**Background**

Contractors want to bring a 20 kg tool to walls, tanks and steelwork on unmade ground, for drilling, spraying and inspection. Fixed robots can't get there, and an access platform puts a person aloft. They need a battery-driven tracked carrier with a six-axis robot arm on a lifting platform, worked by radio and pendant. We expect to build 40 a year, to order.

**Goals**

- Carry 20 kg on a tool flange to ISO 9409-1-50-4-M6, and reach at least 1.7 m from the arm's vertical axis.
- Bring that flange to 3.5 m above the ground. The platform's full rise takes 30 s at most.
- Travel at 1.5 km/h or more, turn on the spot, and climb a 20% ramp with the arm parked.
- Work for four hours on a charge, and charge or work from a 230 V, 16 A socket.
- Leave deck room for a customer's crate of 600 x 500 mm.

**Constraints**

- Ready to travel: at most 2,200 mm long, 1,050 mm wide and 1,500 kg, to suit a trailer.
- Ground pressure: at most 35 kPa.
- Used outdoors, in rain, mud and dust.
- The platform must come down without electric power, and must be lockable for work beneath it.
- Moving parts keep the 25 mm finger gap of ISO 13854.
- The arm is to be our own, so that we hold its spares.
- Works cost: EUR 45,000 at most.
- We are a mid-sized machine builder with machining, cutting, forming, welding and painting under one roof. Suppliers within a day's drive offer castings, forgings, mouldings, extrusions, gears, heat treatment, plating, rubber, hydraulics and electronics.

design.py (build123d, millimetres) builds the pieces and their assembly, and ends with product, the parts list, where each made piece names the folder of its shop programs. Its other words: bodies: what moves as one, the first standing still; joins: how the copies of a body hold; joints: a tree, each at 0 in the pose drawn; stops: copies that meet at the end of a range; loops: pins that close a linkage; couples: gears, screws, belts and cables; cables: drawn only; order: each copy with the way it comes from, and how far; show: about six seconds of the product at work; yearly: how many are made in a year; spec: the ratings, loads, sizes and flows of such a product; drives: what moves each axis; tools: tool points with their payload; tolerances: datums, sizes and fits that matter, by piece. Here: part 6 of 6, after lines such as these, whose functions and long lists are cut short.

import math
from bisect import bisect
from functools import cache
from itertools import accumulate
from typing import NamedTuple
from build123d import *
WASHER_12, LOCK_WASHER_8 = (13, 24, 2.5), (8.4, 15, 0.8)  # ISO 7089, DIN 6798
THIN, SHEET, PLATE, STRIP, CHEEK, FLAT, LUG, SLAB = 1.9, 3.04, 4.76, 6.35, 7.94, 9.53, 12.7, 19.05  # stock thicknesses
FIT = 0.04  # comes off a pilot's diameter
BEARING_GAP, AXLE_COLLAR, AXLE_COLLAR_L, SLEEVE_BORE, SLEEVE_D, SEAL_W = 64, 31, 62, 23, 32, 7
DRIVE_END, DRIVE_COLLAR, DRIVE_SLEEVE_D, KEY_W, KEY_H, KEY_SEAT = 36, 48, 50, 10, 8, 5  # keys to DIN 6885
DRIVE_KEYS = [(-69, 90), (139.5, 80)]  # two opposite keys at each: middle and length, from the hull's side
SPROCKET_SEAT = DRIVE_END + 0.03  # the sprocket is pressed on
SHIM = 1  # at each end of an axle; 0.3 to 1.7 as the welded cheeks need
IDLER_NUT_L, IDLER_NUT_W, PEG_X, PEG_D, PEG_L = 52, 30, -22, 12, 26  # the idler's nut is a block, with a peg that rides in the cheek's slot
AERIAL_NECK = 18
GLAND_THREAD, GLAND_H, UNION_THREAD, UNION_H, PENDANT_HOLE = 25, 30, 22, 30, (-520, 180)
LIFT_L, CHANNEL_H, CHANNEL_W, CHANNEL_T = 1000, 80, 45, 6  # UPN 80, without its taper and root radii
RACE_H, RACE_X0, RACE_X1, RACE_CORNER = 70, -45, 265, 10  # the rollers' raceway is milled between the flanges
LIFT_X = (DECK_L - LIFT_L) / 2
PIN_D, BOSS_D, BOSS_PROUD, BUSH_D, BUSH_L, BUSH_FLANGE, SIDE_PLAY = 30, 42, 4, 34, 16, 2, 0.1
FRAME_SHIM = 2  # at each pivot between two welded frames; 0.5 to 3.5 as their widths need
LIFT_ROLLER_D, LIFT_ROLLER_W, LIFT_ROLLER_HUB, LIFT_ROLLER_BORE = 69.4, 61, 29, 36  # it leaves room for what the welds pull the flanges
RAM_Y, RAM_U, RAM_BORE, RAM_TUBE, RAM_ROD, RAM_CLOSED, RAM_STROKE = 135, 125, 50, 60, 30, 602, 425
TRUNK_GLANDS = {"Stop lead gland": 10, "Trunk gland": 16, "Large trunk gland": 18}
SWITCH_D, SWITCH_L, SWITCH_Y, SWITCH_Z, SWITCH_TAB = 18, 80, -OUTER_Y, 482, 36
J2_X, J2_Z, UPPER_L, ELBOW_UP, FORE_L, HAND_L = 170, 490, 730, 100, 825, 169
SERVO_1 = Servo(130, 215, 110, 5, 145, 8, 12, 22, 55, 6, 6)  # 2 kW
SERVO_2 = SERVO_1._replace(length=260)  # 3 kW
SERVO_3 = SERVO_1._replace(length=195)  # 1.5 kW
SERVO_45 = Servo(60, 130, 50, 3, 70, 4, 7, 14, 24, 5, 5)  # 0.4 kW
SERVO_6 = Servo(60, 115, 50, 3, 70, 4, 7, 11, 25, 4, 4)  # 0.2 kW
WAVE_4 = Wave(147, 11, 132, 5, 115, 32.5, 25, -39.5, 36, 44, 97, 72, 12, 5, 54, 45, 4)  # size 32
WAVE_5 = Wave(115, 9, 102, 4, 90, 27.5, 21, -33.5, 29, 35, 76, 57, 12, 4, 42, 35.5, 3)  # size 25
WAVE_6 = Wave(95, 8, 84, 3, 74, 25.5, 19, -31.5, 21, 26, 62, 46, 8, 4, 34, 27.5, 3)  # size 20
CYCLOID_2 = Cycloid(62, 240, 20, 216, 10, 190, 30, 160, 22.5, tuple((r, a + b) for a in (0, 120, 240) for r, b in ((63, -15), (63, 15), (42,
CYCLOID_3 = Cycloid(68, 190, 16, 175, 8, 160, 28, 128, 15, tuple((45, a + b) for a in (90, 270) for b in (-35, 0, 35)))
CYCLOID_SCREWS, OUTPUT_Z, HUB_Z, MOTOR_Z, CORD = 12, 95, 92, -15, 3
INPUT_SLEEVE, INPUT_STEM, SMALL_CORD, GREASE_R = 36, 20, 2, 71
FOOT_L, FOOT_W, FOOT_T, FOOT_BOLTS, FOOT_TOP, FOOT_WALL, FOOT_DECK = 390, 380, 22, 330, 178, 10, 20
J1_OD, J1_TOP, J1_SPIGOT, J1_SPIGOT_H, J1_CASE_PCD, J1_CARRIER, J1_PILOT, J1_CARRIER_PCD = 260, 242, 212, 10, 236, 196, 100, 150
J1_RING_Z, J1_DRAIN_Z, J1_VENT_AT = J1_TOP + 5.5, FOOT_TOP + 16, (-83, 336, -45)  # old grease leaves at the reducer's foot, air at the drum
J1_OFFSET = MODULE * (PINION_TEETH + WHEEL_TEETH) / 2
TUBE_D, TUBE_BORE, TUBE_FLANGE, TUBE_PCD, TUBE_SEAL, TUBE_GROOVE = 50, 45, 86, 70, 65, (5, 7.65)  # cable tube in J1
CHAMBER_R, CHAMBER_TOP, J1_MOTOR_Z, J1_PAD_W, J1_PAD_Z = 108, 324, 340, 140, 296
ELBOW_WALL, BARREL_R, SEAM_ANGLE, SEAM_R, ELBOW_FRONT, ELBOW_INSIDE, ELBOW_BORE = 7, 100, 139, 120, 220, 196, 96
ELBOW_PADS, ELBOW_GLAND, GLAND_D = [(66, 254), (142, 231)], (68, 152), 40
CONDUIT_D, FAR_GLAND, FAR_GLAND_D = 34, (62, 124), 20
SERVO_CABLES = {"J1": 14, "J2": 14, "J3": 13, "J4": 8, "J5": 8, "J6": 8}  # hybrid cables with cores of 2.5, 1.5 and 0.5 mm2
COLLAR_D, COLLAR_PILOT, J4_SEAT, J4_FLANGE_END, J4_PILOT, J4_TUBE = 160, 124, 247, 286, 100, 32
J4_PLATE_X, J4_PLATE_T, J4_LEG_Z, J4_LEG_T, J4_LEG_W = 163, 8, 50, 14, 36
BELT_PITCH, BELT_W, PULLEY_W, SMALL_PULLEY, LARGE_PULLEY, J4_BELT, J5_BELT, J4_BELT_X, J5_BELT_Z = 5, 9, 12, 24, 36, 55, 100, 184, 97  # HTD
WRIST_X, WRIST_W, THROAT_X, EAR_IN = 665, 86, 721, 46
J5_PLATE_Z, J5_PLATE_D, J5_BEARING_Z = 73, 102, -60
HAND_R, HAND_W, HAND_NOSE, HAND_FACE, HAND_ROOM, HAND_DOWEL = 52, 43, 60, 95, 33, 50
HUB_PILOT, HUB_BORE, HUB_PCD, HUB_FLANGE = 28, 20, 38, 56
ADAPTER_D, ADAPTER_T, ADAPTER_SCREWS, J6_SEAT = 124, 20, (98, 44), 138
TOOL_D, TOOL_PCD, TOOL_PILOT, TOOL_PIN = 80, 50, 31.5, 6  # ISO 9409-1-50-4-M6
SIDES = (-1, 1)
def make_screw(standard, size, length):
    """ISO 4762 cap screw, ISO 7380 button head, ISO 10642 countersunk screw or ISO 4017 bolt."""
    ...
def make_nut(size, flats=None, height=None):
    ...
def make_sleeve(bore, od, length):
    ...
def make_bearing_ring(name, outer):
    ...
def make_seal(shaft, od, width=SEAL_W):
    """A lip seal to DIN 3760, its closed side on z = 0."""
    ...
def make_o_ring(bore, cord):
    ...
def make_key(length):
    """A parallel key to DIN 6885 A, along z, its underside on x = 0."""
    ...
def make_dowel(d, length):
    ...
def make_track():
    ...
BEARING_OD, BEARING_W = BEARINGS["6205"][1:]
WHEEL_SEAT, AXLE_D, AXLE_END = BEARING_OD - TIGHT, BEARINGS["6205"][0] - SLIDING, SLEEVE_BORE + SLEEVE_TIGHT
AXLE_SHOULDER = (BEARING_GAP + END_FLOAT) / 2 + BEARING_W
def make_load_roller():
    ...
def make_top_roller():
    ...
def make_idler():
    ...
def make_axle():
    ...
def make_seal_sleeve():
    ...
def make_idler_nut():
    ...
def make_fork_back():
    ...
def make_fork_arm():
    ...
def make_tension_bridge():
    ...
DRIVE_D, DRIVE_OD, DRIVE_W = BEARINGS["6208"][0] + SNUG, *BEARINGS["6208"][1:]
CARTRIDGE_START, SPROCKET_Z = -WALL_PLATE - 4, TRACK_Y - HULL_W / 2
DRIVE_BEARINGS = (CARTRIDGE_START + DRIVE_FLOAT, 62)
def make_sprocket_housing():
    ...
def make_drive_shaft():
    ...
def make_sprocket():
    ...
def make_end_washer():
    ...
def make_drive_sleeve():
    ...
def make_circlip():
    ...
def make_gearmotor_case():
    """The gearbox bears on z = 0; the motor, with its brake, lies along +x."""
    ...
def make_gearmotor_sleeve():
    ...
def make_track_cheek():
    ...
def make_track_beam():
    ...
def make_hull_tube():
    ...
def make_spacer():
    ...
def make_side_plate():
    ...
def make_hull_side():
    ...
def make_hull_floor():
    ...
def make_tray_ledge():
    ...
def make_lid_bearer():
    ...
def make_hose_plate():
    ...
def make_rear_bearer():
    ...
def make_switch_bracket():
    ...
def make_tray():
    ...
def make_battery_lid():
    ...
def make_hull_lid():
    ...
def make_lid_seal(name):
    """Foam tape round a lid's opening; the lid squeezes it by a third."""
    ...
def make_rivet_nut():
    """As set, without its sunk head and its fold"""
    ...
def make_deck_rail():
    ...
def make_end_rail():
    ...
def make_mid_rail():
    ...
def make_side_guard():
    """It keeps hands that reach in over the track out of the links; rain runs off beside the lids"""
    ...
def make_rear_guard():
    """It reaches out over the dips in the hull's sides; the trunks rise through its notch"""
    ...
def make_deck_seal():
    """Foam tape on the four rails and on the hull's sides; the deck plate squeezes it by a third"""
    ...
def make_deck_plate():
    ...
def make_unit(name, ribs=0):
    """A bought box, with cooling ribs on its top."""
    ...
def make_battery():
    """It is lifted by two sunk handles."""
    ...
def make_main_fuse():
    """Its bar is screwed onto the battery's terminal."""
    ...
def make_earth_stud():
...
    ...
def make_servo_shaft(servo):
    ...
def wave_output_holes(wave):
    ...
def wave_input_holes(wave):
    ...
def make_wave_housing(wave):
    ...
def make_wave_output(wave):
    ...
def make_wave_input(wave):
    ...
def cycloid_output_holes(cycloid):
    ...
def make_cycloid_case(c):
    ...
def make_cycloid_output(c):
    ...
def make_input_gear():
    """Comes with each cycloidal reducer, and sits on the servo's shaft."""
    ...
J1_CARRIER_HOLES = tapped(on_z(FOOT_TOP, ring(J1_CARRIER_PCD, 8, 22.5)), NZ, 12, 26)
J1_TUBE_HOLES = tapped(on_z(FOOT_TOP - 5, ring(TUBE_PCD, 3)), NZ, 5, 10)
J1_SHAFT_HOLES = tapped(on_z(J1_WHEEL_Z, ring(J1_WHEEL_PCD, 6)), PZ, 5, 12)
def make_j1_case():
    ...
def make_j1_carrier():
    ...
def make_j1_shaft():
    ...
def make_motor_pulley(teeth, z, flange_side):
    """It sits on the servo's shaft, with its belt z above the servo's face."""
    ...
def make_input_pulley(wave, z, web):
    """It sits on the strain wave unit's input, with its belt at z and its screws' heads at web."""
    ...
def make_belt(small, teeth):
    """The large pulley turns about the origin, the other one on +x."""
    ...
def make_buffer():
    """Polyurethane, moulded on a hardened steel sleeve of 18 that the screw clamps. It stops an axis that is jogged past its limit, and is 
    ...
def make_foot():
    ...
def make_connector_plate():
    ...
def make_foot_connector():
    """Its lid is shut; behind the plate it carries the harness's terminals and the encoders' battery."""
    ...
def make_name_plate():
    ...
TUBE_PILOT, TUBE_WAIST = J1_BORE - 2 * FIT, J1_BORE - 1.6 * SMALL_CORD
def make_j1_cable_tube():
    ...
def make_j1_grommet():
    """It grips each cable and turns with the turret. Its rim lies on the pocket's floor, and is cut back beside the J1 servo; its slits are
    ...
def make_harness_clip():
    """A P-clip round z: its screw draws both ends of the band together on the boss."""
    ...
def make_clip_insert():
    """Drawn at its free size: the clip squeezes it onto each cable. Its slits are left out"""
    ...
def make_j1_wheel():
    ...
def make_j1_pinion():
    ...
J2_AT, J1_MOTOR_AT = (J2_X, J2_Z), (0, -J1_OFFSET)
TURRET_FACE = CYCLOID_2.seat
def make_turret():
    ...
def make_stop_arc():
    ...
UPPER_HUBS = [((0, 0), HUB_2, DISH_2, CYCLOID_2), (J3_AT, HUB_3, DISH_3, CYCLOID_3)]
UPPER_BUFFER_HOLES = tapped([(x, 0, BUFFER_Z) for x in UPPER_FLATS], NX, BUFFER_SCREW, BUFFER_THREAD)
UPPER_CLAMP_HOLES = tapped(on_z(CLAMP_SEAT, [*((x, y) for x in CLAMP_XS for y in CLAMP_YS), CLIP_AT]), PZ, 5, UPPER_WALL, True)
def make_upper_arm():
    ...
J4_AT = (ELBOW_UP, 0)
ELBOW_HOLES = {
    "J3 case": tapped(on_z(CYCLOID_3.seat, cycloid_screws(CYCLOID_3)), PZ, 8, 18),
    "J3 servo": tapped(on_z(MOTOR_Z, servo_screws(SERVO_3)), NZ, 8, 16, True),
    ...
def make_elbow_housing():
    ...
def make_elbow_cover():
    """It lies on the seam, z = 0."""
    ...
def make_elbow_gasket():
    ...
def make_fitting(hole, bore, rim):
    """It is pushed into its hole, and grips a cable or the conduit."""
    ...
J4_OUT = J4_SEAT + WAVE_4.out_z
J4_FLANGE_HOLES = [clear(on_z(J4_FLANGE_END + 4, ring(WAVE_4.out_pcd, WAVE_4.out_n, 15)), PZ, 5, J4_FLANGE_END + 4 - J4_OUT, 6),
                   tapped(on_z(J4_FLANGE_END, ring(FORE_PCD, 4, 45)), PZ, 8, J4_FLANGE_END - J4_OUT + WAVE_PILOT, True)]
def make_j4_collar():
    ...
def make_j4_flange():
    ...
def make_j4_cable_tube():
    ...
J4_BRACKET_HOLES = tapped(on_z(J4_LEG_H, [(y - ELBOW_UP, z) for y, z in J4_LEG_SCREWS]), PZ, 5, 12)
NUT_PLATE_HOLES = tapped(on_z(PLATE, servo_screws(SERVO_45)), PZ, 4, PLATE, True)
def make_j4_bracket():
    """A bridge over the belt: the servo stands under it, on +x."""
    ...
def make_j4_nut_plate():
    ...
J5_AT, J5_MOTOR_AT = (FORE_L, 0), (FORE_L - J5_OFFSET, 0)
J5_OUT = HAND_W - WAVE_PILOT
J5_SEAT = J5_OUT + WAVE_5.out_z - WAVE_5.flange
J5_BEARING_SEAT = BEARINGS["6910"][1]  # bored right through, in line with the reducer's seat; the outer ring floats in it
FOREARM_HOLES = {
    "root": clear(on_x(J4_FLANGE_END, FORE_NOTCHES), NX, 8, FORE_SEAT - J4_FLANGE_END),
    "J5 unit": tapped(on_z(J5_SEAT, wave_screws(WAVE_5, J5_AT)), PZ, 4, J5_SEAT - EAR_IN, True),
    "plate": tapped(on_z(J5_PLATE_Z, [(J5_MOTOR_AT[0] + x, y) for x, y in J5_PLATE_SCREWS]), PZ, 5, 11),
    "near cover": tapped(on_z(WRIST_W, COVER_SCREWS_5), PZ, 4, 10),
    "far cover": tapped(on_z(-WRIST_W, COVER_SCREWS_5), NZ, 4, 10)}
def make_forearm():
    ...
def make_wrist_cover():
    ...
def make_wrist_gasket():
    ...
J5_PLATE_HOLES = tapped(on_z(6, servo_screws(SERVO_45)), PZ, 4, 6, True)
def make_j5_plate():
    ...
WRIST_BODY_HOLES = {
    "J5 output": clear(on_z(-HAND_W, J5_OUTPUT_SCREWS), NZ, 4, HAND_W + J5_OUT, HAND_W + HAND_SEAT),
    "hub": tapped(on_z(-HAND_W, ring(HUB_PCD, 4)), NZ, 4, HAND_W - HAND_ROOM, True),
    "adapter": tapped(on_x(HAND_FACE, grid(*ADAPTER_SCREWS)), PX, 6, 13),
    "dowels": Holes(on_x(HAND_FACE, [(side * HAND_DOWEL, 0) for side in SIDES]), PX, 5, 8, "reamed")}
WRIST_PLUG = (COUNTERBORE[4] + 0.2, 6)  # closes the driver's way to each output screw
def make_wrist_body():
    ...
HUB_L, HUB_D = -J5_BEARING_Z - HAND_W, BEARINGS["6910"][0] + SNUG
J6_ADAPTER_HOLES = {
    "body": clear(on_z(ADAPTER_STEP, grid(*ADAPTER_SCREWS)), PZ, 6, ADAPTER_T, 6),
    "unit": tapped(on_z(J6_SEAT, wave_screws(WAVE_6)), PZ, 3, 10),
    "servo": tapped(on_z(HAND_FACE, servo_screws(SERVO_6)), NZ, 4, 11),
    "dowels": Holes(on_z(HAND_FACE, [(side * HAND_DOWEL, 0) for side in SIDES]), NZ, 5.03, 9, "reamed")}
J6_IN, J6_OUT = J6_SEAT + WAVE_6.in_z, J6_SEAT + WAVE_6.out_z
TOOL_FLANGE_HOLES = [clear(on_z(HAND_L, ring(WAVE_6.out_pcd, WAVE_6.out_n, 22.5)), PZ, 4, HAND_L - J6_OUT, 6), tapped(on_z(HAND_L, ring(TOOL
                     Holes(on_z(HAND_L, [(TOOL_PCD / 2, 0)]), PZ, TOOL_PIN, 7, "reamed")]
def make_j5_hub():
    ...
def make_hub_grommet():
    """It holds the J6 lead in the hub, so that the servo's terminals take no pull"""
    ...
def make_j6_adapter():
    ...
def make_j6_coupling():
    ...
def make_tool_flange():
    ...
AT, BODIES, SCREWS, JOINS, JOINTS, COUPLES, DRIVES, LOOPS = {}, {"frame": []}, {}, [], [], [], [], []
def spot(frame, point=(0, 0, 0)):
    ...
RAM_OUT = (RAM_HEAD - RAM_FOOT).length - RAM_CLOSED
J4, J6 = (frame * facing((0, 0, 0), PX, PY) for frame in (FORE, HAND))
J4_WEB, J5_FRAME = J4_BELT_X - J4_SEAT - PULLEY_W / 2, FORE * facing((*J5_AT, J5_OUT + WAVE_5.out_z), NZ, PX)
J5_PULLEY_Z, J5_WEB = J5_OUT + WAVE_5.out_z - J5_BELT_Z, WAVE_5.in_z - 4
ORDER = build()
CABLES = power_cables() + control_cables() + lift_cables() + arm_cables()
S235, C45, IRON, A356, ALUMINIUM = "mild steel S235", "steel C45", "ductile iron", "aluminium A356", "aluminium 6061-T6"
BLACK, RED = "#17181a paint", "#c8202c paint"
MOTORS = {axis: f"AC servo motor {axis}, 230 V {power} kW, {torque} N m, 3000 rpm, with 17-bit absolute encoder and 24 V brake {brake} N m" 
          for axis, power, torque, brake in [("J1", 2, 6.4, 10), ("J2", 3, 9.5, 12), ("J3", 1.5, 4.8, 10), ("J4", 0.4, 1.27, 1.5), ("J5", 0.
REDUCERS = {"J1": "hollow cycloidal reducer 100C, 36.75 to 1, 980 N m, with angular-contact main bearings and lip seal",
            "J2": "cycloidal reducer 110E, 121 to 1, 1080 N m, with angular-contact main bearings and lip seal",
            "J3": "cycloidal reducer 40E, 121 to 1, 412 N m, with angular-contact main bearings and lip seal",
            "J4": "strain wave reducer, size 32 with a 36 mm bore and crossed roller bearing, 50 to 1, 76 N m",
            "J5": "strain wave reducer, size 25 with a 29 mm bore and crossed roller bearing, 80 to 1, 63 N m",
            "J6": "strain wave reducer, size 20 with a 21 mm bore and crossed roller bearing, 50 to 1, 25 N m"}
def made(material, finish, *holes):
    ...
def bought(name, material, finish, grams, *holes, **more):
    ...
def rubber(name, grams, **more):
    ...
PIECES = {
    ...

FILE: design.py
    "J1 reducer carrier": bought(REDUCERS["J1"], "alloy steel", "bright steel", 10500, J1_CARRIER_HOLES, J1_TUBE_HOLES),
    "J1 reducer input": bought(REDUCERS["J1"], "alloy steel", "bright steel", 1200, J1_SHAFT_HOLES),
    "J1 O-ring": rubber("O-ring 205 x 3, NBR", 6),
    "J1 wheel": made("case-hardening steel 16MnCr5", "bright steel"),
    "J1 pinion": made("case-hardening steel 16MnCr5", "bright steel"),
    "J1 cable tube": made(ALUMINIUM, "aluminium"),
    "Tube O-ring": rubber("O-ring 52 x 2, NBR", 0.6),
    "J1 grommet": rubber("slit EPDM grommet for a 42 mm hole, pierced for seven cables", 14),
    "Harness clip": bought("P-clip 42 x 20 for an M8 screw", "stainless steel", "stainless steel", 32),
    "Clip insert": rubber("slit NBR insert 43 x 24 for a 42 mm clip, pierced for seven cables", 24),
    "Servo O-ring": rubber("O-ring 110 x 2, NBR", 1.3),
    "Buffer": bought("polyurethane buffer 23 x 42 with steel sleeve", "polyurethane", "#e8d020 plastic", 40),
    "J1 servo": bought(MOTORS["J1"], "aluminium", BLACK, 8200),
    "J1 servo shaft": bought(MOTORS["J1"], "steel", "bright steel", 1800, servo_end(SERVO_1)),
    "J2 reducer": bought(REDUCERS["J2"], "alloy steel", "blackened steel", 7800),
    "J2 reducer output": bought(REDUCERS["J2"], "alloy steel", "bright steel", 8600, cycloid_output_holes(CYCLOID_2)),
    "J2 input gear": bought(REDUCERS["J2"], "alloy steel", "bright steel", 340),
    "J2 O-ring": rubber("O-ring 183 x 3, NBR", 5),
    "J2 servo": bought(MOTORS["J2"], "aluminium", BLACK, 10800),
    "J2 servo shaft": bought(MOTORS["J2"], "steel", "bright steel", 2400, servo_end(SERVO_2)),
    "Stop arc": made(C45, RED),
    "Upper arm": made(IRON, RED, UPPER_BUFFER_HOLES, UPPER_CLAMP_HOLES),
    "Elbow housing": made(A356, RED, *ELBOW_HOLES.values()),
    "J3 reducer": bought(REDUCERS["J3"], "alloy steel", "blackened steel", 4300),
    "J3 reducer output": bought(REDUCERS["J3"], "alloy steel", "bright steel", 4700, cycloid_output_holes(CYCLOID_3)),
    "J3 input gear": bought(REDUCERS["J3"], "alloy steel", "bright steel", 340),
    "J3 O-ring": rubber("O-ring 153 x 3, NBR", 4),
    "J3 servo": bought(MOTORS["J3"], "aluminium", BLACK, 7000),
    "J3 servo shaft": bought(MOTORS["J3"], "steel", "bright steel", 1500, servo_end(SERVO_3)),
    "J4 bracket": made(ALUMINIUM, "aluminium", J4_BRACKET_HOLES),
    "J4 nut plate": made(S235, "zinc steel", NUT_PLATE_HOLES),
    "J4 servo": bought(MOTORS["J4"], "aluminium", BLACK, 1400),
    "J4 servo shaft": bought(MOTORS["J4"], "steel", "bright steel", 300, servo_end(SERVO_45)),
    "J4 motor pulley": bought("timing pulley HTD 5M, 24 teeth, 9 mm belt, bore 14, keyway", "aluminium 6061", "aluminium", 35),
    "J4 collar": made(ALUMINIUM, "#2a2d32 paint"),
    "J4 reducer": bought(REDUCERS["J4"], "alloy steel", "grey steel", 3060),

    "J4 reducer output": bought(REDUCERS["J4"], "bearing steel", "bright steel", 900, wave_output_holes(WAVE_4)),
    "J4 reducer input": bought(REDUCERS["J4"], "alloy steel", "bright steel", 400, wave_input_holes(WAVE_4)),
    "J4 input pulley": bought("timing pulley HTD 5M, 36 teeth, 9 mm belt, long hub, bore 36", "aluminium 6061", "aluminium", 120),
    "J4 belt": rubber("timing belt HTD 5M, 9 wide, endless, 275 long, 55 teeth", 9, flexible=True),
    "Conduit fitting": rubber("push-in rubber gland for 34 mm corrugated conduit", 30),
    "Cable fitting": rubber("push-in rubber gland for a 13 mm cable", 10),
    "Elbow gasket": made("rubber EPDM", "black rubber"),
    "Elbow cover": made(A356, "#1c1e22 paint"),
    "J4 flange": made(ALUMINIUM, RED, *J4_FLANGE_HOLES),
    "J4 cable tube": made(ALUMINIUM, "aluminium"),
    "Forearm": made(A356, RED, *FOREARM_HOLES.values()),
    "Wrist body": made(A356, RED, *WRIST_BODY_HOLES.values()),
    "J5 reducer": bought(REDUCERS["J5"], "alloy steel", "grey steel", 1428),
    "J5 reducer output": bought(REDUCERS["J5"], "bearing steel", "bright steel", 420, wave_output_holes(WAVE_5)),
    "J5 reducer input": bought(REDUCERS["J5"], "alloy steel", "bright steel", 200, wave_input_holes(WAVE_5)),
    "J5 bearing outer ring": bought("ball bearing 6910-2RS, 50 x 72 x 12", "bearing steel", "bright steel", 90),
    "J5 bearing inner ring": bought("ball bearing 6910-2RS, 50 x 72 x 12", "bearing steel", "bright steel", 45),
    "J5 hub": made(ALUMINIUM, "aluminium"),
    "J5 input pulley": bought("timing pulley HTD 5M, 36 teeth, 9 mm belt, bore 29", "aluminium 6061", "aluminium", 40),
    "J5 motor plate": made(ALUMINIUM, "aluminium", J5_PLATE_HOLES),
    "J5 servo": bought(MOTORS["J5"], "aluminium", BLACK, 1400),
    "J5 servo shaft": bought(MOTORS["J5"], "steel", "bright steel", 300, servo_end(SERVO_45)),
    "J5 motor pulley": bought("timing pulley HTD 5M, 36 teeth, 9 mm belt, bore 14, keyway", "aluminium 6061", "aluminium", 80),
    "J5 belt": rubber("timing belt HTD 5M, 9 wide, endless, 500 long, 100 teeth", 16, flexible=True),
    "Wrist gasket": made("rubber EPDM", "black rubber"),
    "Wrist cover": made(A356, "#1c1e22 paint"),
    "J6 adapter": made(ALUMINIUM, "aluminium", *J6_ADAPTER_HOLES.values()),
    "J6 servo": bought(MOTORS["J6"], "aluminium", BLACK, 1100),
    "J6 servo shaft": bought(MOTORS["J6"], "steel", "bright steel", 200),
    "J6 reducer": bought(REDUCERS["J6"], "alloy steel", "bright steel", 938),
    "J6 reducer output": bought(REDUCERS["J6"], "bearing steel", "bright steel", 276, wave_output_holes(WAVE_6)),
    "J6 reducer input": bought(REDUCERS["J6"], "alloy steel", "bright steel", 120, wave_input_holes(WAVE_6)),
    "J6 coupling": made(C45, "blackened steel"),
    "Tool flange": made(C45, "nickel", *TOOL_FLANGE_HOLES),
    "Wrist dowel": {"bought": "ISO2338 5x14"},
    "Wrist plug": rubber("rubber blanking plug for an 8 mm hole", 0.4),
    "Hub grommet": rubber("split rubber strain relief grommet for a 20 mm hole and a 6 mm lead", 4),
    "Carton": bought("cardboard carton", "card", "#b98a55 paint", 1500, prop=True),
    "Cable coil": rubber("coil of the pendant's lead, 14 m", 2400),
    "Teach pendant": bought("teach pendant 24 V with touch screen, emergency stop, enabling switch and mode key", "abs", "grey plastic", 1300),
    "Radio transmitter": bought("cordless radio control transmitter, paired with the receiver, with two joysticks, emergency stop and start key", "abs", "yellow plastic", 1200),
    **{name: {"bought": f"{standard} M{size}x{length}"} for name, (standard, size, length) in SCREWS.items()}}
for name in ("Output screw", "J2 case screw", "Stop screw", "Earth screw", "Terminal screw", "Grease plug, thread sealant", "Blanking screw M5, thread sealant"):
    PIECES[name]["finish"] = "zinc steel"
for name, piece in PIECES.items():
    if "bought" not in piece:
        piece["folder"] = name.lower().replace(" ", "_")


def bore(mouth, d, size="H7", **more):
    return {"at": list(mouth), "d": d, "size": size, **more}


def dowel_holes(holes, **more):
    return [{"at": list(Vector(mouth) - Vector(holes.out) * 4), "position": 0.02, **more} for mouth in holes.mouths]


def journal(d, z, size):
    return {"at": [0, d / 2, z], "size": size}


def shoulders(r, z, place):
    return [{"at": [0, r, side * z], "place": place} for side in SIDES]


# The journals of the bearings and the wheels' seats are drawn in the middle of their bands.
RACE_FACES = [{"at": [side * RACE_H / 2, CHANNEL_W / 2, -LIFT_X], "place": 0.05} for side in SIDES]
FITS = {"Foot": [bore((0, 0, FOOT_TOP - 4), J1_PILOT)],
        "Turret": [bore((0, J1_RING_Z, 0), J1_SPIGOT), bore((*J2_AT, TURRET_FACE - 15), CYCLOID_2.spigot), bore((0, J1_MOTOR_Z - 4, -J1_OFFSET), SERVO_1.pilot, position=0.1),
                   bore((*J2_AT, MOTOR_Z + 4), SERVO_2.pilot, position=0.06)],
        "Upper arm": [bore((*at, OUTPUT_Z - 1), cycloid.out_d) for at, hub, dish, cycloid in UPPER_HUBS],
        "Elbow housing": [bore((0, 0, CYCLOID_3.seat - 15), CYCLOID_3.spigot), bore((0, 0, MOTOR_Z + 4), SERVO_3.pilot, position=0.06), bore((ELBOW_FRONT - 3, *J4_AT), COLLAR_PILOT)],
        "J4 collar": [journal(COLLAR_PILOT - FIT, ELBOW_FRONT - 2, "h7"), bore((0, 0, J4_SEAT - 10), WAVE_4.body)],
        "J4 flange": [bore((0, 0, J4_OUT - 0.5), WAVE_4.out_d), journal(J4_PILOT - FIT, J4_FLANGE_END + 2, "h7")],
        "Forearm": [bore((*J5_AT, EAR_IN + 3), WAVE_5.body), bore((*J5_AT, -EAR_IN - 6), J5_BEARING_SEAT, position=0.06), bore((J4_FLANGE_END + 3, 0, 0), J4_PILOT)],
        "J5 hub": [journal(HUB_D, HUB_L - 6, "js6"), journal(HUB_PILOT - FIT, -2, "h7")],
        "Wrist body": [*dowel_holes(WRIST_BODY_HOLES["dowels"]), bore((0, 0, J5_OUT + 0.5), WAVE_5.out_d), bore((0, 0, 3 - HAND_W), HUB_PILOT, position=0.06)],
        "J6 adapter": [*dowel_holes(J6_ADAPTER_HOLES["dowels"], size="H7"), bore((0, 0, J6_SEAT - 10), WAVE_6.body), bore((0, 0, HAND_FACE + 2), SERVO_6.pilot, position=0.06)],
        "Tool flange": [bore((0, 0, J6_OUT - 0.5), WAVE_6.out_d), bore((0, 0, HAND_L - 3), TOOL_PILOT)],
        "Drive shaft": [journal(DRIVE_END - FIT, DRIVE_KEYS[0][0], "h7"), journal(SPROCKET_SEAT, DRIVE_KEYS[1][0], [0, 0.016]), *(journal(DRIVE_D, z + DRIVE_W / 2, "js6") for z in DRIVE_BEARINGS)],
        "Sprocket housing": [bore((0, 0, z + DRIVE_W / 2), DRIVE_OD) for z in DRIVE_BEARINGS],
        "Sprocket": [bore((0, 0, SPROCKET_Z), DRIVE_END)],
        "Axle": [*(journal(d, side * z, "js6") for d, z in ((AXLE_D, AXLE_SHOULDER - 8), (AXLE_END, AXLE_SHOULDER + 8)) for side in SIDES), *shoulders((AXLE_D + AXLE_END) / 4, AXLE_SHOULDER, 0.05)],
        "Seal sleeve": [bore((0, 0, AXLE_SHOULDER + 8), SLEEVE_BORE)],
        **{wheel: [*(bore((0, 0, side * (BEARING_GAP + BEARING_W) / 2), WHEEL_SEAT, "JS7") for side in SIDES), *shoulders(BEARING_OD / 2 - 2, BEARING_GAP / 2, 0.05)]
           for wheel in ("Load roller", "Top roller", "Idler")},
        "Lift roller": [journal(LIFT_ROLLER_D, LIFT_ROLLER_W - 10, "h9")], "Side channel": RACE_FACES, "Far channel": RACE_FACES}
# A bore that has a position is measured from the reducer's seat: a point on that seat's face, and one on its bore.
DATUMS = {"Elbow housing": [(0, CYCLOID_3.pcd / 2, CYCLOID_3.seat), (0, CYCLOID_3.spigot / 2, CYCLOID_3.seat - 15)],
          "Turret": [(J2_X, J2_Z + CYCLOID_2.od / 2, TURRET_FACE), (J2_X, J2_Z + CYCLOID_2.spigot / 2, TURRET_FACE - 15)],
          "Forearm": [(FORE_L, WAVE_5.pcd / 2, J5_SEAT), (FORE_L, WAVE_5.body / 2, EAR_IN + 3)],
          "Wrist body": [(0, 0, J5_OUT), (0, WAVE_5.out_d / 2, J5_OUT + 0.5)],
          "J6 adapter": [(0, WAVE_6.pcd / 2, J6_SEAT), (0, WAVE_6.body / 2, J6_SEAT - 10)]}

if __name__ == "__main__":
    assembly = Compound(children=[
        *[p * make_hull_floor() for p in AT["Hull floor"]],  # Hull floor
        *[p * make_hull_side() for p in AT["Hull side"]],  # Hull side
        *[p * make_hull_tube() for p in AT["Hull tube"]],  # Hull tube
        *[p * make_track_cheek() for p in AT["Track cheek"]],  # Track cheek
        *[p * make_track_beam() for p in AT["Track beam"]],  # Track beam
        *[p * make_tray_ledge() for p in AT["Tray ledge"]],  # Tray ledge
        *[p * make_lid_bearer() for p in AT["Lid bearer"]],  # Lid bearer
        *[p * make_hose_plate() for p in AT["Hose plate"]],  # Hose plate
        *[p * make_rear_bearer() for p in AT["Rear bearer"]],  # Rear bearer
        *[p * make_switch_bracket() for p in AT["Switch bracket"]],  # Switch bracket
        *[p * make_hinge_gusset() for p in AT["Hinge gusset"]],  # Hinge gusset
        *[p * make_side_guard() for p in AT["Side guard"]],  # Side guard
        *[p * make_rear_guard() for p in AT["Rear guard"]],  # Rear guard
        *[p * make_tension_bridge() for p in AT["Tension bridge"]],  # Tension bridge
        *[p * make_end_rail() for p in AT["End rail"]],  # End rail
        *[p * make_mid_rail() for p in AT["Mid rail"]],  # Mid rail
        *[p * make_deck_rail() for p in AT["Deck rail"]],  # Deck rail
        *[p * make_rivet_nut() for p in AT["Rivet nut"]],  # Rivet nut
        *[p * make_side_channel() for p in AT["Side channel"]],  # Side channel
        *[p * make_end_channel() for p in AT["End channel"]],  # End channel
        *[p * make_far_channel() for p in AT["Far channel"]],  # Far channel
        *[p * make_rear_channel() for p in AT["Rear channel"]],  # Rear channel
        *[p * make_hinge_lug() for p in AT["Hinge lug"]],  # Hinge lug
        *[p * make_pin_boss() for p in AT["Pin boss"]],  # Pin boss
        *[p * make_roller_boss() for p in AT["Roller boss"]],  # Roller boss
        *[p * make_bush_boss() for p in AT["Bush boss"]],  # Bush boss
        *[p * make_load_roller() for p in AT["Load roller"]],  # Load roller
        *[p * make_top_roller() for p in AT["Top roller"]],  # Top roller
        *[p * make_idler() for p in AT["Idler"]],  # Idler
        *[p * make_axle() for p in AT["Axle"]],  # Axle
        *[p * make_seal_sleeve() for p in AT["Seal sleeve"]],  # Seal sleeve
        *[p * make_bearing_ring("6205", True) for p in AT["Wheel bearing outer ring"]],  # Wheel bearing outer ring
        *[p * make_bearing_ring("6205", False) for p in AT["Wheel bearing inner ring"]],  # Wheel bearing inner ring
        *[p * make_seal(SLEEVE_D, BEARING_OD) for p in AT["Wheel seal"]],  # Wheel seal
        *[p * make_nut(12) for p in AT["Axle nut"]],  # Axle nut
        *[p * make_sleeve(WASHER_12[0], SLEEVE_D, SHIM) for p in AT["Axle shim"]],  # Axle shim
        *[p * make_sleeve(*WASHER_12) for p in AT["Idler washer"]],  # Idler washer
        *[p * make_idler_nut() for p in AT["Idler nut"]],  # Idler nut
        *[p * make_dowel(PEG_D, PEG_L) for p in AT["Idler peg"]],  # Idler peg
        *[p * make_fork_back() for p in AT["Fork back"]],  # Fork back
        *[p * make_fork_arm() for p in AT["Fork arm"]],  # Fork arm
        *[p * make_nut(20) for p in AT["Tension lock nut"]],  # Tension lock nut
        *[p * make_sprocket_housing() for p in AT["Sprocket housing"]],  # Sprocket housing
        *[p * make_bearing_ring("6208", True) for p in AT["Drive bearing outer ring"]],  # Drive bearing outer ring
        *[p * make_bearing_ring("6208", False) for p in AT["Drive bearing inner ring"]],  # Drive bearing inner ring
        *[p * make_drive_shaft() for p in AT["Drive shaft"]],  # Drive shaft
        *[p * make_circlip() for p in AT["Circlip"]],  # Circlip
        *[p * make_seal(DRIVE_SLEEVE_D, DRIVE_OD, 10) for p in AT["Drive seal"]],  # Drive seal
        *[p * make_drive_sleeve() for p in AT["Drive sleeve"]],  # Drive sleeve
        *[p * make_key(DRIVE_KEYS[0][1]) for p in AT["Gearbox key"]],  # Gearbox key
        *[p * make_key(DRIVE_KEYS[1][1]) for p in AT["Sprocket key"]],  # Sprocket key
        *[p * make_gearmotor_case() for p in AT["Track gearmotor"]],  # Track gearmotor
        *[p * make_gearmotor_sleeve() for p in AT["Track gearmotor output"]],  # Track gearmotor output
        *[p * make_sprocket() for p in AT["Sprocket"]],  # Sprocket
        *[p * make_end_washer() for p in AT["End washer"]],  # End washer
        *[p * make_track() for p in AT["Rubber track"]],  # Rubber track
        *[p * make_spacer() for p in AT["Spacer"]],  # Spacer
        *[p * make_side_plate() for p in AT["Side plate"]],  # Side plate
        *[p * make_battery() for p in AT["Battery"]],  # Battery
        *[p * make_unit("Inverter", 12) for p in AT["Inverter"]],  # Inverter
        *[p * make_power_pack() for p in AT["Power pack"]],  # Power pack
        *[p * make_nut(8) for p in AT["Earth nut"]],  # Earth nut
        *[p * make_earth_stud() for p in AT["Earth stud"]],  # Earth stud
        *[p * make_sleeve(*LOCK_WASHER_8) for p in AT["Earth washer"]],  # Earth washer
        *[p * make_vent_hood() for p in AT["Vent hood"]],  # Vent hood
        *[p * make_louvre() for p in AT["Louvre"]],  # Louvre
        *[p * make_fan() for p in AT["Fan"]],  # Fan
        *[p * make_tray() for p in AT["Tray"]],  # Tray
        *[p * make_unit("Arm controller", 12) for p in AT["Arm controller"]],  # Arm controller
        *[p * make_unit("Traction controller", 8) for p in AT["Traction controller"]],  # Traction controller
        *[p * make_unit("Converter", 6) for p in AT["Converter"]],  # Converter
        *[p * make_unit("Contactor") for p in AT["Contactor"]],  # Contactor
        *[p * make_main_fuse() for p in AT["Main fuse"]],  # Main fuse
        *[p * make_unit("Precharge resistor") for p in AT["Precharge resistor"]],  # Precharge resistor
        *[p * make_unit("Safety relay") for p in AT["Safety relay"]],  # Safety relay
        *[p * make_unit("Converter fuse") for p in AT["Converter fuse"]],  # Converter fuse
        *[p * make_unit("Pump fuse") for p in AT["Pump fuse"]],  # Pump fuse
        *[p * make_unit("Tilt switch") for p in AT["Tilt switch"]],  # Tilt switch
        *[p * make_unit("Radio receiver") for p in AT["Radio receiver"]],  # Radio receiver
        *[p * make_standoff() for p in AT["Board standoff"]],  # Board standoff
        *[p * make_control_board() for p in AT["Control board"]],  # Control board
        *[p * make_stop_button() for p in AT["Stop button"]],  # Stop button
        *[p * make_contact_block() for p in AT["Stop contacts"]],  # Stop contacts
        *[p * make_nut(22, 27, 6) for p in AT["Panel nut"]],  # Panel nut
        *[p * make_wall_unit(56, 24) for p in AT["Isolator"]],  # Isolator
        *[p * make_mains_breaker() for p in AT["Mains breaker"]],  # Mains breaker
        *[p * make_wall_unit(40, 18) for p in AT["Mains inlet"]],  # Mains inlet
        *[p * make_wall_unit(30, 16) for p in AT["Network socket"]],  # Network socket
        *[p * make_wall_unit(30, 20) for p in AT["Hand pump coupling"]],  # Hand pump coupling
        *[p * make_wall_unit(34, 20) for p in AT["Suction coupling"]],  # Suction coupling
        *[p * make_wall_unit(36, 24) for p in AT["Lowering cock"]],  # Lowering cock
        *[p * make_wall_unit(32, 24) for p in AT["Lowering knob"]],  # Lowering knob
        *[p * make_wall_unit(30, 40, AERIAL_NECK) for p in AT["Aerial"]],  # Aerial
        *[p * make_battery_lid() for p in AT["Battery lid"]],  # Battery lid
        *[p * make_hull_lid() for p in AT["Hull lid"]],  # Hull lid
        *[p * make_lid_seal("Battery lid") for p in AT["Battery lid seal"]],  # Battery lid seal
        *[p * make_lid_seal("Hull lid") for p in AT["Hull lid seal"]],  # Hull lid seal
        *[p * make_deck_seal() for p in AT["Deck seal"]],  # Deck seal
        *[p * make_grommet(SHEET) for p in AT["Tray grommet"]],  # Tray grommet
        *[p * make_hose_union() for p in AT["Hose union"]],  # Hose union
        *[p * make_gland(COIL_D) for p in AT["Pendant gland"]],  # Pendant gland
        *[p * make_gland(TRUNK_GLANDS["Trunk gland"]) for p in AT["Trunk gland"]],  # Trunk gland
        *[p * make_gland(TRUNK_GLANDS["Large trunk gland"]) for p in AT["Large trunk gland"]],  # Large trunk gland
        *[p * make_gland(5, 2) for p in AT["Twin gland"]],  # Twin gland
        *[p * make_gland(TRUNK_GLANDS["Stop lead gland"]) for p in AT["Stop lead gland"]],  # Stop lead gland
        *[p * make_nut(GLAND_THREAD, 32, 6) for p in AT["Gland nut"]],  # Gland nut
        *[p * make_limit_switch() for p in AT["Limit switch"]],  # Limit switch
        *[p * make_nut(SWITCH_D, 24, 4) for p in AT["Switch nut"]],  # Switch nut
        *[p * make_deck_plate() for p in AT["Deck plate"]],  # Deck plate
        *[p * make_lock_pin() for p in AT["Lock pin"]],  # Lock pin
        *[p * make_lift_roller() for p in AT["Lift roller"]],  # Lift roller
        *[p * make_outer_link() for p in AT["Outer link"]],  # Outer link
        *[p * make_inner_link() for p in AT["Inner link"]],  # Inner link
        *[p * make_base_tie() for p in AT["Base tie"]],  # Base tie
        *[p * make_outer_tie() for p in AT["Outer tie"]],  # Outer tie
        *[p * make_inner_tie() for p in AT["Inner tie"]],  # Inner tie
        *[p * make_cylinder_tie() for p in AT["Cylinder tie"]],  # Cylinder tie
        *[p * make_cylinder_lug() for p in AT["Cylinder lug"]],  # Cylinder lug
        *[p * make_bush() for p in AT["Pivot bush"]],  # Pivot bush
        *[p * make_pivot_pin() for p in AT["Pivot pin"]],  # Pivot pin
        *[p * make_cylinder_pin() for p in AT["Cylinder pin"]],  # Cylinder pin
        *[p * make_sleeve(PIN_D, BOSS_D, FRAME_SHIM) for p in AT["Pivot shim"]],  # Pivot shim
        *[p * make_pivot_cap() for p in AT["Pivot cap"]],  # Pivot cap
        *[p * make_base_spindle() for p in AT["Base spindle"]],  # Base spindle
        *[p * make_top_spindle() for p in AT["Top spindle"]],  # Top spindle
        *[p * make_keeper() for p in AT["Keeper"]],  # Keeper
        *[p * make_cylinder_barrel() for p in AT["Cylinder barrel"]],  # Cylinder barrel
        *[p * make_cylinder_rod() for p in AT["Cylinder rod"]],  # Cylinder rod
        *[p * make_lock_valve() for p in AT["Lock valve"]],  # Lock valve
        *[p * make_pad_beam() for p in AT["Pad beam"]],  # Pad beam
        *[p * make_arm_pad() for p in AT["Arm pad"]],  # Arm pad
        *[p * make_platform_plate() for p in AT["Platform plate"]],  # Platform plate
        *[p * make_foot() for p in AT["Foot"]],  # Foot
        *[p * make_sleeve(17, 30, 3) for p in AT["Foot washer"]],  # Foot washer
        *[p * make_connector_plate() for p in AT["Connector plate"]],  # Connector plate
        *[p * make_foot_connector() for p in AT["Foot connector"]],  # Foot connector
        *[p * make_name_plate() for p in AT["Name plate"]],  # Name plate
        *[p * make_turret() for p in AT["Turret"]],  # Turret
        *[p * make_seal(TUBE_D, TUBE_SEAL) for p in AT["Tube seal"]],  # Tube seal
        *[p * make_j1_case() for p in AT["J1 reducer"]],  # J1 reducer
        *[p * make_j1_carrier() for p in AT["J1 reducer carrier"]],  # J1 reducer carrier
        *[p * make_j1_shaft() for p in AT["J1 reducer input"]],  # J1 reducer input
        *[p * make_o_ring(J1_SPIGOT - 1.6 * CORD, CORD) for p in AT["J1 O-ring"]],  # J1 O-ring
        *[p * make_j1_wheel() for p in AT["J1 wheel"]],  # J1 wheel
        *[p * make_j1_pinion() for p in AT["J1 pinion"]],  # J1 pinion
        *[p * make_j1_cable_tube() for p in AT["J1 cable tube"]],  # J1 cable tube
        *[p * make_o_ring(TUBE_WAIST, SMALL_CORD) for p in AT["Tube O-ring"]],  # Tube O-ring
        *[p * make_j1_grommet() for p in AT["J1 grommet"]],  # J1 grommet
        *[p * make_harness_clip() for p in AT["Harness clip"]],  # Harness clip
        *[p * make_clip_insert() for p in AT["Clip insert"]],  # Clip insert
        *[p * make_o_ring(SERVO_1.pilot, SMALL_CORD) for p in AT["Servo O-ring"]],  # Servo O-ring
        *[p * make_buffer() for p in AT["Buffer"]],  # Buffer
        *[p * make_servo_case(SERVO_1) for p in AT["J1 servo"]],  # J1 servo
        *[p * make_servo_shaft(SERVO_1) for p in AT["J1 servo shaft"]],  # J1 servo shaft
        *[p * make_cycloid_case(CYCLOID_2) for p in AT["J2 reducer"]],  # J2 reducer
        *[p * make_cycloid_output(CYCLOID_2) for p in AT["J2 reducer output"]],  # J2 reducer output
        *[p * make_input_gear() for p in AT["J2 input gear"]],  # J2 input gear
        *[p * make_o_ring(CYCLOID_2.spigot - 1.6 * CORD, CORD) for p in AT["J2 O-ring"]],  # J2 O-ring
        *[p * make_servo_case(SERVO_2) for p in AT["J2 servo"]],  # J2 servo
        *[p * make_servo_shaft(SERVO_2) for p in AT["J2 servo shaft"]],  # J2 servo shaft
        *[p * make_stop_arc() for p in AT["Stop arc"]],  # Stop arc
        *[p * make_upper_arm() for p in AT["Upper arm"]],  # Upper arm
        *[p * make_elbow_housing() for p in AT["Elbow housing"]],  # Elbow housing
        *[p * make_cycloid_case(CYCLOID_3) for p in AT["J3 reducer"]],  # J3 reducer
        *[p * make_cycloid_output(CYCLOID_3) for p in AT["J3 reducer output"]],  # J3 reducer output
        *[p * make_input_gear() for p in AT["J3 input gear"]],  # J3 input gear
        *[p * make_o_ring(CYCLOID_3.spigot - 1.6 * CORD, CORD) for p in AT["J3 O-ring"]],  # J3 O-ring
        *[p * make_servo_case(SERVO_3) for p in AT["J3 servo"]],  # J3 servo
        *[p * make_servo_shaft(SERVO_3) for p in AT["J3 servo shaft"]],  # J3 servo shaft
        *[p * make_j4_bracket() for p in AT["J4 bracket"]],  # J4 bracket
        *[p * make_j4_nut_plate() for p in AT["J4 nut plate"]],  # J4 nut plate
        *[p * make_servo_case(SERVO_45) for p in AT["J4 servo"]],  # J4 servo
        *[p * make_servo_shaft(SERVO_45) for p in AT["J4 servo shaft"]],  # J4 servo shaft
        *[p * make_motor_pulley(SMALL_PULLEY, J4_BELT_X - J4_PLATE_X, -1) for p in AT["J4 motor pulley"]],  # J4 motor pulley
        *[p * make_j4_collar() for p in AT["J4 collar"]],  # J4 collar
        *[p * make_wave_housing(WAVE_4) for p in AT["J4 reducer"]],  # J4 reducer
        *[p * make_wave_output(WAVE_4) for p in AT["J4 reducer output"]],  # J4 reducer output
        *[p * make_wave_input(WAVE_4) for p in AT["J4 reducer input"]],  # J4 reducer input
        *[p * make_input_pulley(WAVE_4, J4_BELT_X - J4_SEAT, J4_WEB) for p in AT["J4 input pulley"]],  # J4 input pulley
        *[p * make_belt(SMALL_PULLEY, J4_BELT) for p in AT["J4 belt"]],  # J4 belt
        *[p * make_fitting(GLAND_D, CONDUIT_D + 0.5, 16) for p in AT["Conduit fitting"]],  # Conduit fitting
        *[p * make_fitting(FAR_GLAND_D, SERVO_CABLES["J3"] + 0.5, 5) for p in AT["Cable fitting"]],  # Cable fitting
        *[p * make_elbow_gasket() for p in AT["Elbow gasket"]],  # Elbow gasket
        *[p * make_elbow_cover() for p in AT["Elbow cover"]],  # Elbow cover
        *[p * make_j4_flange() for p in AT["J4 flange"]],  # J4 flange
        *[p * make_j4_cable_tube() for p in AT["J4 cable tube"]],  # J4 cable tube
        *[p * make_forearm() for p in AT["Forearm"]],  # Forearm
        *[p * make_wrist_body() for p in AT["Wrist body"]],  # Wrist body
        *[p * make_wave_housing(WAVE_5) for p in AT["J5 reducer"]],  # J5 reducer
        *[p * make_wave_output(WAVE_5) for p in AT["J5 reducer output"]],  # J5 reducer output
        *[p * make_wave_input(WAVE_5) for p in AT["J5 reducer input"]],  # J5 reducer input
        *[p * make_bearing_ring("6910", True) for p in AT["J5 bearing outer ring"]],  # J5 bearing outer ring
        *[p * make_bearing_ring("6910", False) for p in AT["J5 bearing inner ring"]],  # J5 bearing inner ring
        *[p * make_j5_hub() for p in AT["J5 hub"]],  # J5 hub

        *[p * make_input_pulley(WAVE_5, J5_PULLEY_Z, J5_WEB) for p in AT["J5 input pulley"]],  # J5 input pulley
        *[p * make_j5_plate() for p in AT["J5 motor plate"]],  # J5 motor plate
        *[p * make_servo_case(SERVO_45) for p in AT["J5 servo"]],  # J5 servo
        *[p * make_servo_shaft(SERVO_45) for p in AT["J5 servo shaft"]],  # J5 servo shaft
        *[p * make_motor_pulley(LARGE_PULLEY, J5_BELT_Z - J5_PLATE_Z, 1) for p in AT["J5 motor pulley"]],  # J5 motor pulley
        *[p * make_belt(LARGE_PULLEY, J5_BELT) for p in AT["J5 belt"]],  # J5 belt
        *[p * make_wrist_gasket() for p in AT["Wrist gasket"]],  # Wrist gasket
        *[p * make_wrist_cover() for p in AT["Wrist cover"]],  # Wrist cover
        *[p * make_j6_adapter() for p in AT["J6 adapter"]],  # J6 adapter
        *[p * make_servo_case(SERVO_6) for p in AT["J6 servo"]],  # J6 servo
        *[p * make_servo_shaft(SERVO_6) for p in AT["J6 servo shaft"]],  # J6 servo shaft
        *[p * make_wave_housing(WAVE_6) for p in AT["J6 reducer"]],  # J6 reducer
        *[p * make_wave_output(WAVE_6) for p in AT["J6 reducer output"]],  # J6 reducer output
        *[p * make_wave_input(WAVE_6) for p in AT["J6 reducer input"]],  # J6 reducer input
        *[p * make_j6_coupling() for p in AT["J6 coupling"]],  # J6 coupling
        *[p * make_tool_flange() for p in AT["Tool flange"]],  # Tool flange
        *[p * make_dowel(5, 14) for p in AT["Wrist dowel"]],  # Wrist dowel
        *[p * make_dowel(*WRIST_PLUG) for p in AT["Wrist plug"]],  # Wrist plug
        *[p * make_hub_grommet() for p in AT["Hub grommet"]],  # Hub grommet
        *[p * make_carton() for p in AT["Carton"]],  # Carton
        *[p * make_cable_coil() for p in AT["Cable coil"]],  # Cable coil
        *[p * make_pendant() for p in AT["Teach pendant"]],  # Teach pendant
        *[p * make_transmitter() for p in AT["Radio transmitter"]],  # Radio transmitter
        *[p * make_screw(*SCREWS["Axle bolt"]) for p in AT["Axle bolt"]],  # Axle bolt
        *[p * make_screw(*SCREWS["Idler bolt"]) for p in AT["Idler bolt"]],  # Idler bolt
        *[p * make_screw(*SCREWS["Tension screw"]) for p in AT["Tension screw"]],  # Tension screw
        *[p * make_screw(*SCREWS["Gearmotor screw"]) for p in AT["Gearmotor screw"]],  # Gearmotor screw
        *[p * make_screw(*SCREWS["Sprocket bolt, thread lock"]) for p in AT["Sprocket bolt, thread lock"]],  # Sprocket bolt, thread lock
        *[p * make_screw(*SCREWS["Side plate screw"]) for p in AT["Side plate screw"]],  # Side plate screw
        *[p * make_screw(*SCREWS["Floor screw, thread lock"]) for p in AT["Floor screw, thread lock"]],  # Floor screw, thread lock
        *[p * make_screw(*SCREWS["Terminal screw"]) for p in AT["Terminal screw"]],  # Terminal screw
        *[p * make_screw(*SCREWS["Hood screw, thread lock"]) for p in AT["Hood screw, thread lock"]],  # Hood screw, thread lock
        *[p * make_screw(*SCREWS["Wall screw, thread lock"]) for p in AT["Wall screw, thread lock"]],  # Wall screw, thread lock
        *[p * make_screw(*SCREWS["Fan screw, thread lock"]) for p in AT["Fan screw, thread lock"]],  # Fan screw, thread lock
        *[p * make_screw(*SCREWS["Tray screw M6, thread lock"]) for p in AT["Tray screw M6, thread lock"]],  # Tray screw M6, thread lock
        *[p * make_screw(*SCREWS["Tray screw M4, thread lock"]) for p in AT["Tray screw M4, thread lock"]],  # Tray screw M4, thread lock
        *[p * make_screw(*SCREWS["Board screw, thread lock"]) for p in AT["Board screw, thread lock"]],  # Board screw, thread lock
        *[p * make_screw(*SCREWS["Tray ledge screw, thread lock"]) for p in AT["Tray ledge screw, thread lock"]],  # Tray ledge screw, thread lock
        *[p * make_screw(*SCREWS["Lid screw, thread lock"]) for p in AT["Lid screw, thread lock"]],  # Lid screw, thread lock
        *[p * make_screw(*SCREWS["Deck screw, thread lock"]) for p in AT["Deck screw, thread lock"]],  # Deck screw, thread lock
        *[p * make_screw(*SCREWS["Keeper screw, thread lock"]) for p in AT["Keeper screw, thread lock"]],  # Keeper screw, thread lock
        *[p * make_screw(*SCREWS["Base spindle bolt"]) for p in AT["Base spindle bolt"]],  # Base spindle bolt
        *[p * make_screw(*SCREWS["Top spindle bolt"]) for p in AT["Top spindle bolt"]],  # Top spindle bolt
        *[p * make_screw(*SCREWS["Earth screw"]) for p in AT["Earth screw"]],  # Earth screw
        *[p * make_screw(*SCREWS["J1 wheel screw"]) for p in AT["J1 wheel screw"]],  # J1 wheel screw
        *[p * make_screw(*SCREWS["J1 case screw"]) for p in AT["J1 case screw"]],  # J1 case screw
        *[p * make_screw(*SCREWS["Cable tube screw"]) for p in AT["Cable tube screw"]],  # Cable tube screw
        *[p * make_screw(*SCREWS["Buffer screw"]) for p in AT["Buffer screw"]],  # Buffer screw
        *[p * make_screw(*SCREWS["J1 carrier screw"]) for p in AT["J1 carrier screw"]],  # J1 carrier screw
        *[p * make_screw(*SCREWS["Clip screw, thread lock"]) for p in AT["Clip screw, thread lock"]],  # Clip screw, thread lock
        *[p * make_screw(*SCREWS["Connector screw"]) for p in AT["Connector screw"]],  # Connector screw
        *[p * make_screw(*SCREWS["Connector plate screw, thread lock"]) for p in AT["Connector plate screw, thread lock"]],  # Connector plate screw, thread lock
        *[p * make_screw(*SCREWS["Name plate screw, thread lock"]) for p in AT["Name plate screw, thread lock"]],  # Name plate screw, thread lock
        *[p * make_screw(*SCREWS["Input gear screw"]) for p in AT["Input gear screw"]],  # Input gear screw
        *[p * make_screw(*SCREWS["Servo screw M8x25, thread sealant"]) for p in AT["Servo screw M8x25, thread sealant"]],  # Servo screw M8x25, thread sealant
        *[p * make_screw(*SCREWS["Grease plug, thread sealant"]) for p in AT["Grease plug, thread sealant"]],  # Grease plug, thread sealant
        *[p * make_screw(*SCREWS["J2 case screw"]) for p in AT["J2 case screw"]],  # J2 case screw
        *[p * make_screw(*SCREWS["Small grease plug, thread sealant"]) for p in AT["Small grease plug, thread sealant"]],  # Small grease plug, thread sealant
        *[p * make_screw(*SCREWS["Stop screw"]) for p in AT["Stop screw"]],  # Stop screw
        *[p * make_screw(*SCREWS["Blanking screw M5, thread sealant"]) for p in AT["Blanking screw M5, thread sealant"]],  # Blanking screw M5, thread sealant
        *[p * make_screw(*SCREWS["Output screw"]) for p in AT["Output screw"]],  # Output screw
        *[p * make_screw(*SCREWS["J3 case screw"]) for p in AT["J3 case screw"]],  # J3 case screw
        *[p * make_screw(*SCREWS["Servo screw M4x20"]) for p in AT["Servo screw M4x20"]],  # Servo screw M4x20
        *[p * make_screw(*SCREWS["Pulley screw, thread lock"]) for p in AT["Pulley screw, thread lock"]],  # Pulley screw, thread lock
        *[p * make_screw(*SCREWS["J4 bracket screw"]) for p in AT["J4 bracket screw"]],  # J4 bracket screw
        *[p * make_screw(*SCREWS["J4 pulley screw"]) for p in AT["J4 pulley screw"]],  # J4 pulley screw
        *[p * make_screw(*SCREWS["J4 reducer screw"]) for p in AT["J4 reducer screw"]],  # J4 reducer screw
        *[p * make_screw(*SCREWS["Elbow cover screw"]) for p in AT["Elbow cover screw"]],  # Elbow cover screw
        *[p * make_screw(*SCREWS["J4 flange screw"]) for p in AT["J4 flange screw"]],  # J4 flange screw
        *[p * make_screw(*SCREWS["J5 reducer screw"]) for p in AT["J5 reducer screw"]],  # J5 reducer screw
        *[p * make_screw(*SCREWS["J5 output screw"]) for p in AT["J5 output screw"]],  # J5 output screw
        *[p * make_screw(*SCREWS["J5 hub screw"]) for p in AT["J5 hub screw"]],  # J5 hub screw
        *[p * make_screw(*SCREWS["Input screw"]) for p in AT["Input screw"]],  # Input screw
        *[p * make_screw(*SCREWS["Servo screw M4x12"]) for p in AT["Servo screw M4x12"]],  # Servo screw M4x12
        *[p * make_screw(*SCREWS["J5 plate screw"]) for p in AT["J5 plate screw"]],  # J5 plate screw
        *[p * make_screw(*SCREWS["Wrist cover screw"]) for p in AT["Wrist cover screw"]],  # Wrist cover screw
        *[p * make_screw(*SCREWS["Forearm screw"]) for p in AT["Forearm screw"]],  # Forearm screw
        *[p * make_screw(*SCREWS["Servo screw M4x16"]) for p in AT["Servo screw M4x16"]],  # Servo screw M4x16
        *[p * make_screw(*SCREWS["J6 reducer screw"]) for p in AT["J6 reducer screw"]],  # J6 reducer screw
        *[p * make_screw(*SCREWS["Tool flange screw"]) for p in AT["Tool flange screw"]],  # Tool flange screw
        *[p * make_screw(*SCREWS["J6 adapter screw"]) for p in AT["J6 adapter screw"]],  # J6 adapter screw
        *[p * make_screw(*SCREWS["Foot bolt"]) for p in AT["Foot bolt"]],  # Foot bolt
    ])

product = {
    "name": "Tracked carrier robot with scissor lift and six-axis arm",
    "yearly": 40,
    "pieces": PIECES,
    "bodies": BODIES,
    "joins": JOINS,
    "joints": JOINTS,
    "stops": [{"joint": "lift", "at": at, "between": ["Cylinder rod-1", "Cylinder barrel-1"]} for at in (-RAM_OUT, RAM_STROKE - RAM_OUT)],
    "tolerances": {name: {"general": "ISO 2768-mK", "features": features, **({"datums": [list(at) for at in DATUMS[name]]} if name in DATUMS else {})} for name, features in FITS.items()},
    "loops": LOOPS,
    "couples": COUPLES,
    "drives": DRIVES,
    "tools": [{"on": "Tool flange-1", "at": spot(J6, (0, 0, HAND_L)), "payload_kg": 20}],
    # 48 V, two battery modules of 100 Ah in parallel, with a 200 A fuse on the plus terminal and 35 mm2 leads. The isolator cuts all that follows: the inverter
    #   and charger (125 A), and two contactors in series, which feed the traction controller (2 x 46 A, 2 x 92 A at peak torque, only with the arm parked)
    #   and, by 6 mm2 and a 40 A fuse, the power pack (22 A). A resistor bridges the second contactor, which the traction controller closes once it is
    #   charged. Each track motor has its channel, brake output and Hall input, in one cable of 3 x 10 mm2.
    # 230 V, 26 A, from the inverter, which takes 16 A at most from the mains inlet, through the two-pole breaker and RCD on the front wall: the arm controller,
    #   with a drive, a 24 V brake output and an encoder input for each of J1 to J6 (peaks of 33, 50, 25, 8, 8 and 5 A). Three trunks go up the scissors to the
    #   foot's connector: J1 and J2 (7 x 4 and 4 x 0.5 mm2), J3 to J6 (4 x 1.5 and 17 x 0.5 mm2), and feedback; one hybrid cable goes on to each servo.
    #   These six and the turret's earth lead are torsion cables for +-360 deg/m; a slack turn in the foot spreads J1's twist along them.
    #   Earth: unpainted studs welded to hull and deck plate, a screw in the turret, and a core in each of these cables.
    # 24 V, 15 A, converter behind the isolator and a 15 A fuse: the three fans (2.5 A, 1.5 mm2), which so run whenever the charger can, and the control board
    #   (4 A, fuse 5 A), which feeds the safety relay, the radio, the tilt switch, both limit switches, the contactors' coils, the pump's solenoid, the lowering
    #   valve and both lock valves. Through their filters the fans move 270 m3/h: the air warms 5 K when the arm works, and 11 K in rated driving.
    # Commands: the pendant and the network socket go to the arm controller; CAN joins it to the radio and the traction controller. It reads the
    #   cylinders' position sensors and switches the lift, and slows each axis to a stop ahead of its buffer. It ramps J2 with 2,000 N m at most, which J1's
    #   bearing allows; with 1,300 once the lift is up, which tips with 3.6 kN m at most against the 5.0 that hold the tracks down. Over 2 degrees out
    #   of level the tilt switch cuts the pump, and the arm only creeps home. The tracks run only with the lift down, the arm parked and no mains on the inlet.
    # Stop: four buttons, the pendant and the radio lie in both channels of the safety relay. It drops lift and travel at once and has the arm ramp down;
    #   a second later it drops both contactors and the arm's torque. Only the radio's start key resets it, and only with both contactors open.
    # Oil, 70 bar at most: from the pack through two hoses and lock valves to the cylinders, and back by the lock valves and the lowering valve.
    #   Without power, the cock on the rear wall bypasses the lowering valve, and the lift sinks while the knob above it pulls both lock valves open.
    #   A hand pump between the two rear couplings raises it off the lids, with oil from the pack's own tank.
    "cables": CABLES,
    "order": ORDER,
    "show": [{"move": {"left track": 360, "right track": 360}, "seconds": 1.5, "steady": True},
             {"move": {"lift": 330, "J2": 40, "J3": 60}, "seconds": 2},
             {"move": {"J1": -80, "J2": 75, "J3": 95, "J4": 90, "J5": 90, "J6": 180}, "seconds": 1.5},
             {"move": {"J1": 80, "J4": -60, "J5": 10, "J6": -180}, "seconds": 1.5},
             {"move": {"lift": 0, "J1": 0, "J2": 0, "J3": 0, "J4": 0, "J5": 0, "J6": 0}, "seconds": 2}],
    "spec": {"grams": 1200000, "volts": 48, "watts": 2000, "run_hours": 4, "use": "vehicle, outdoor"},
}
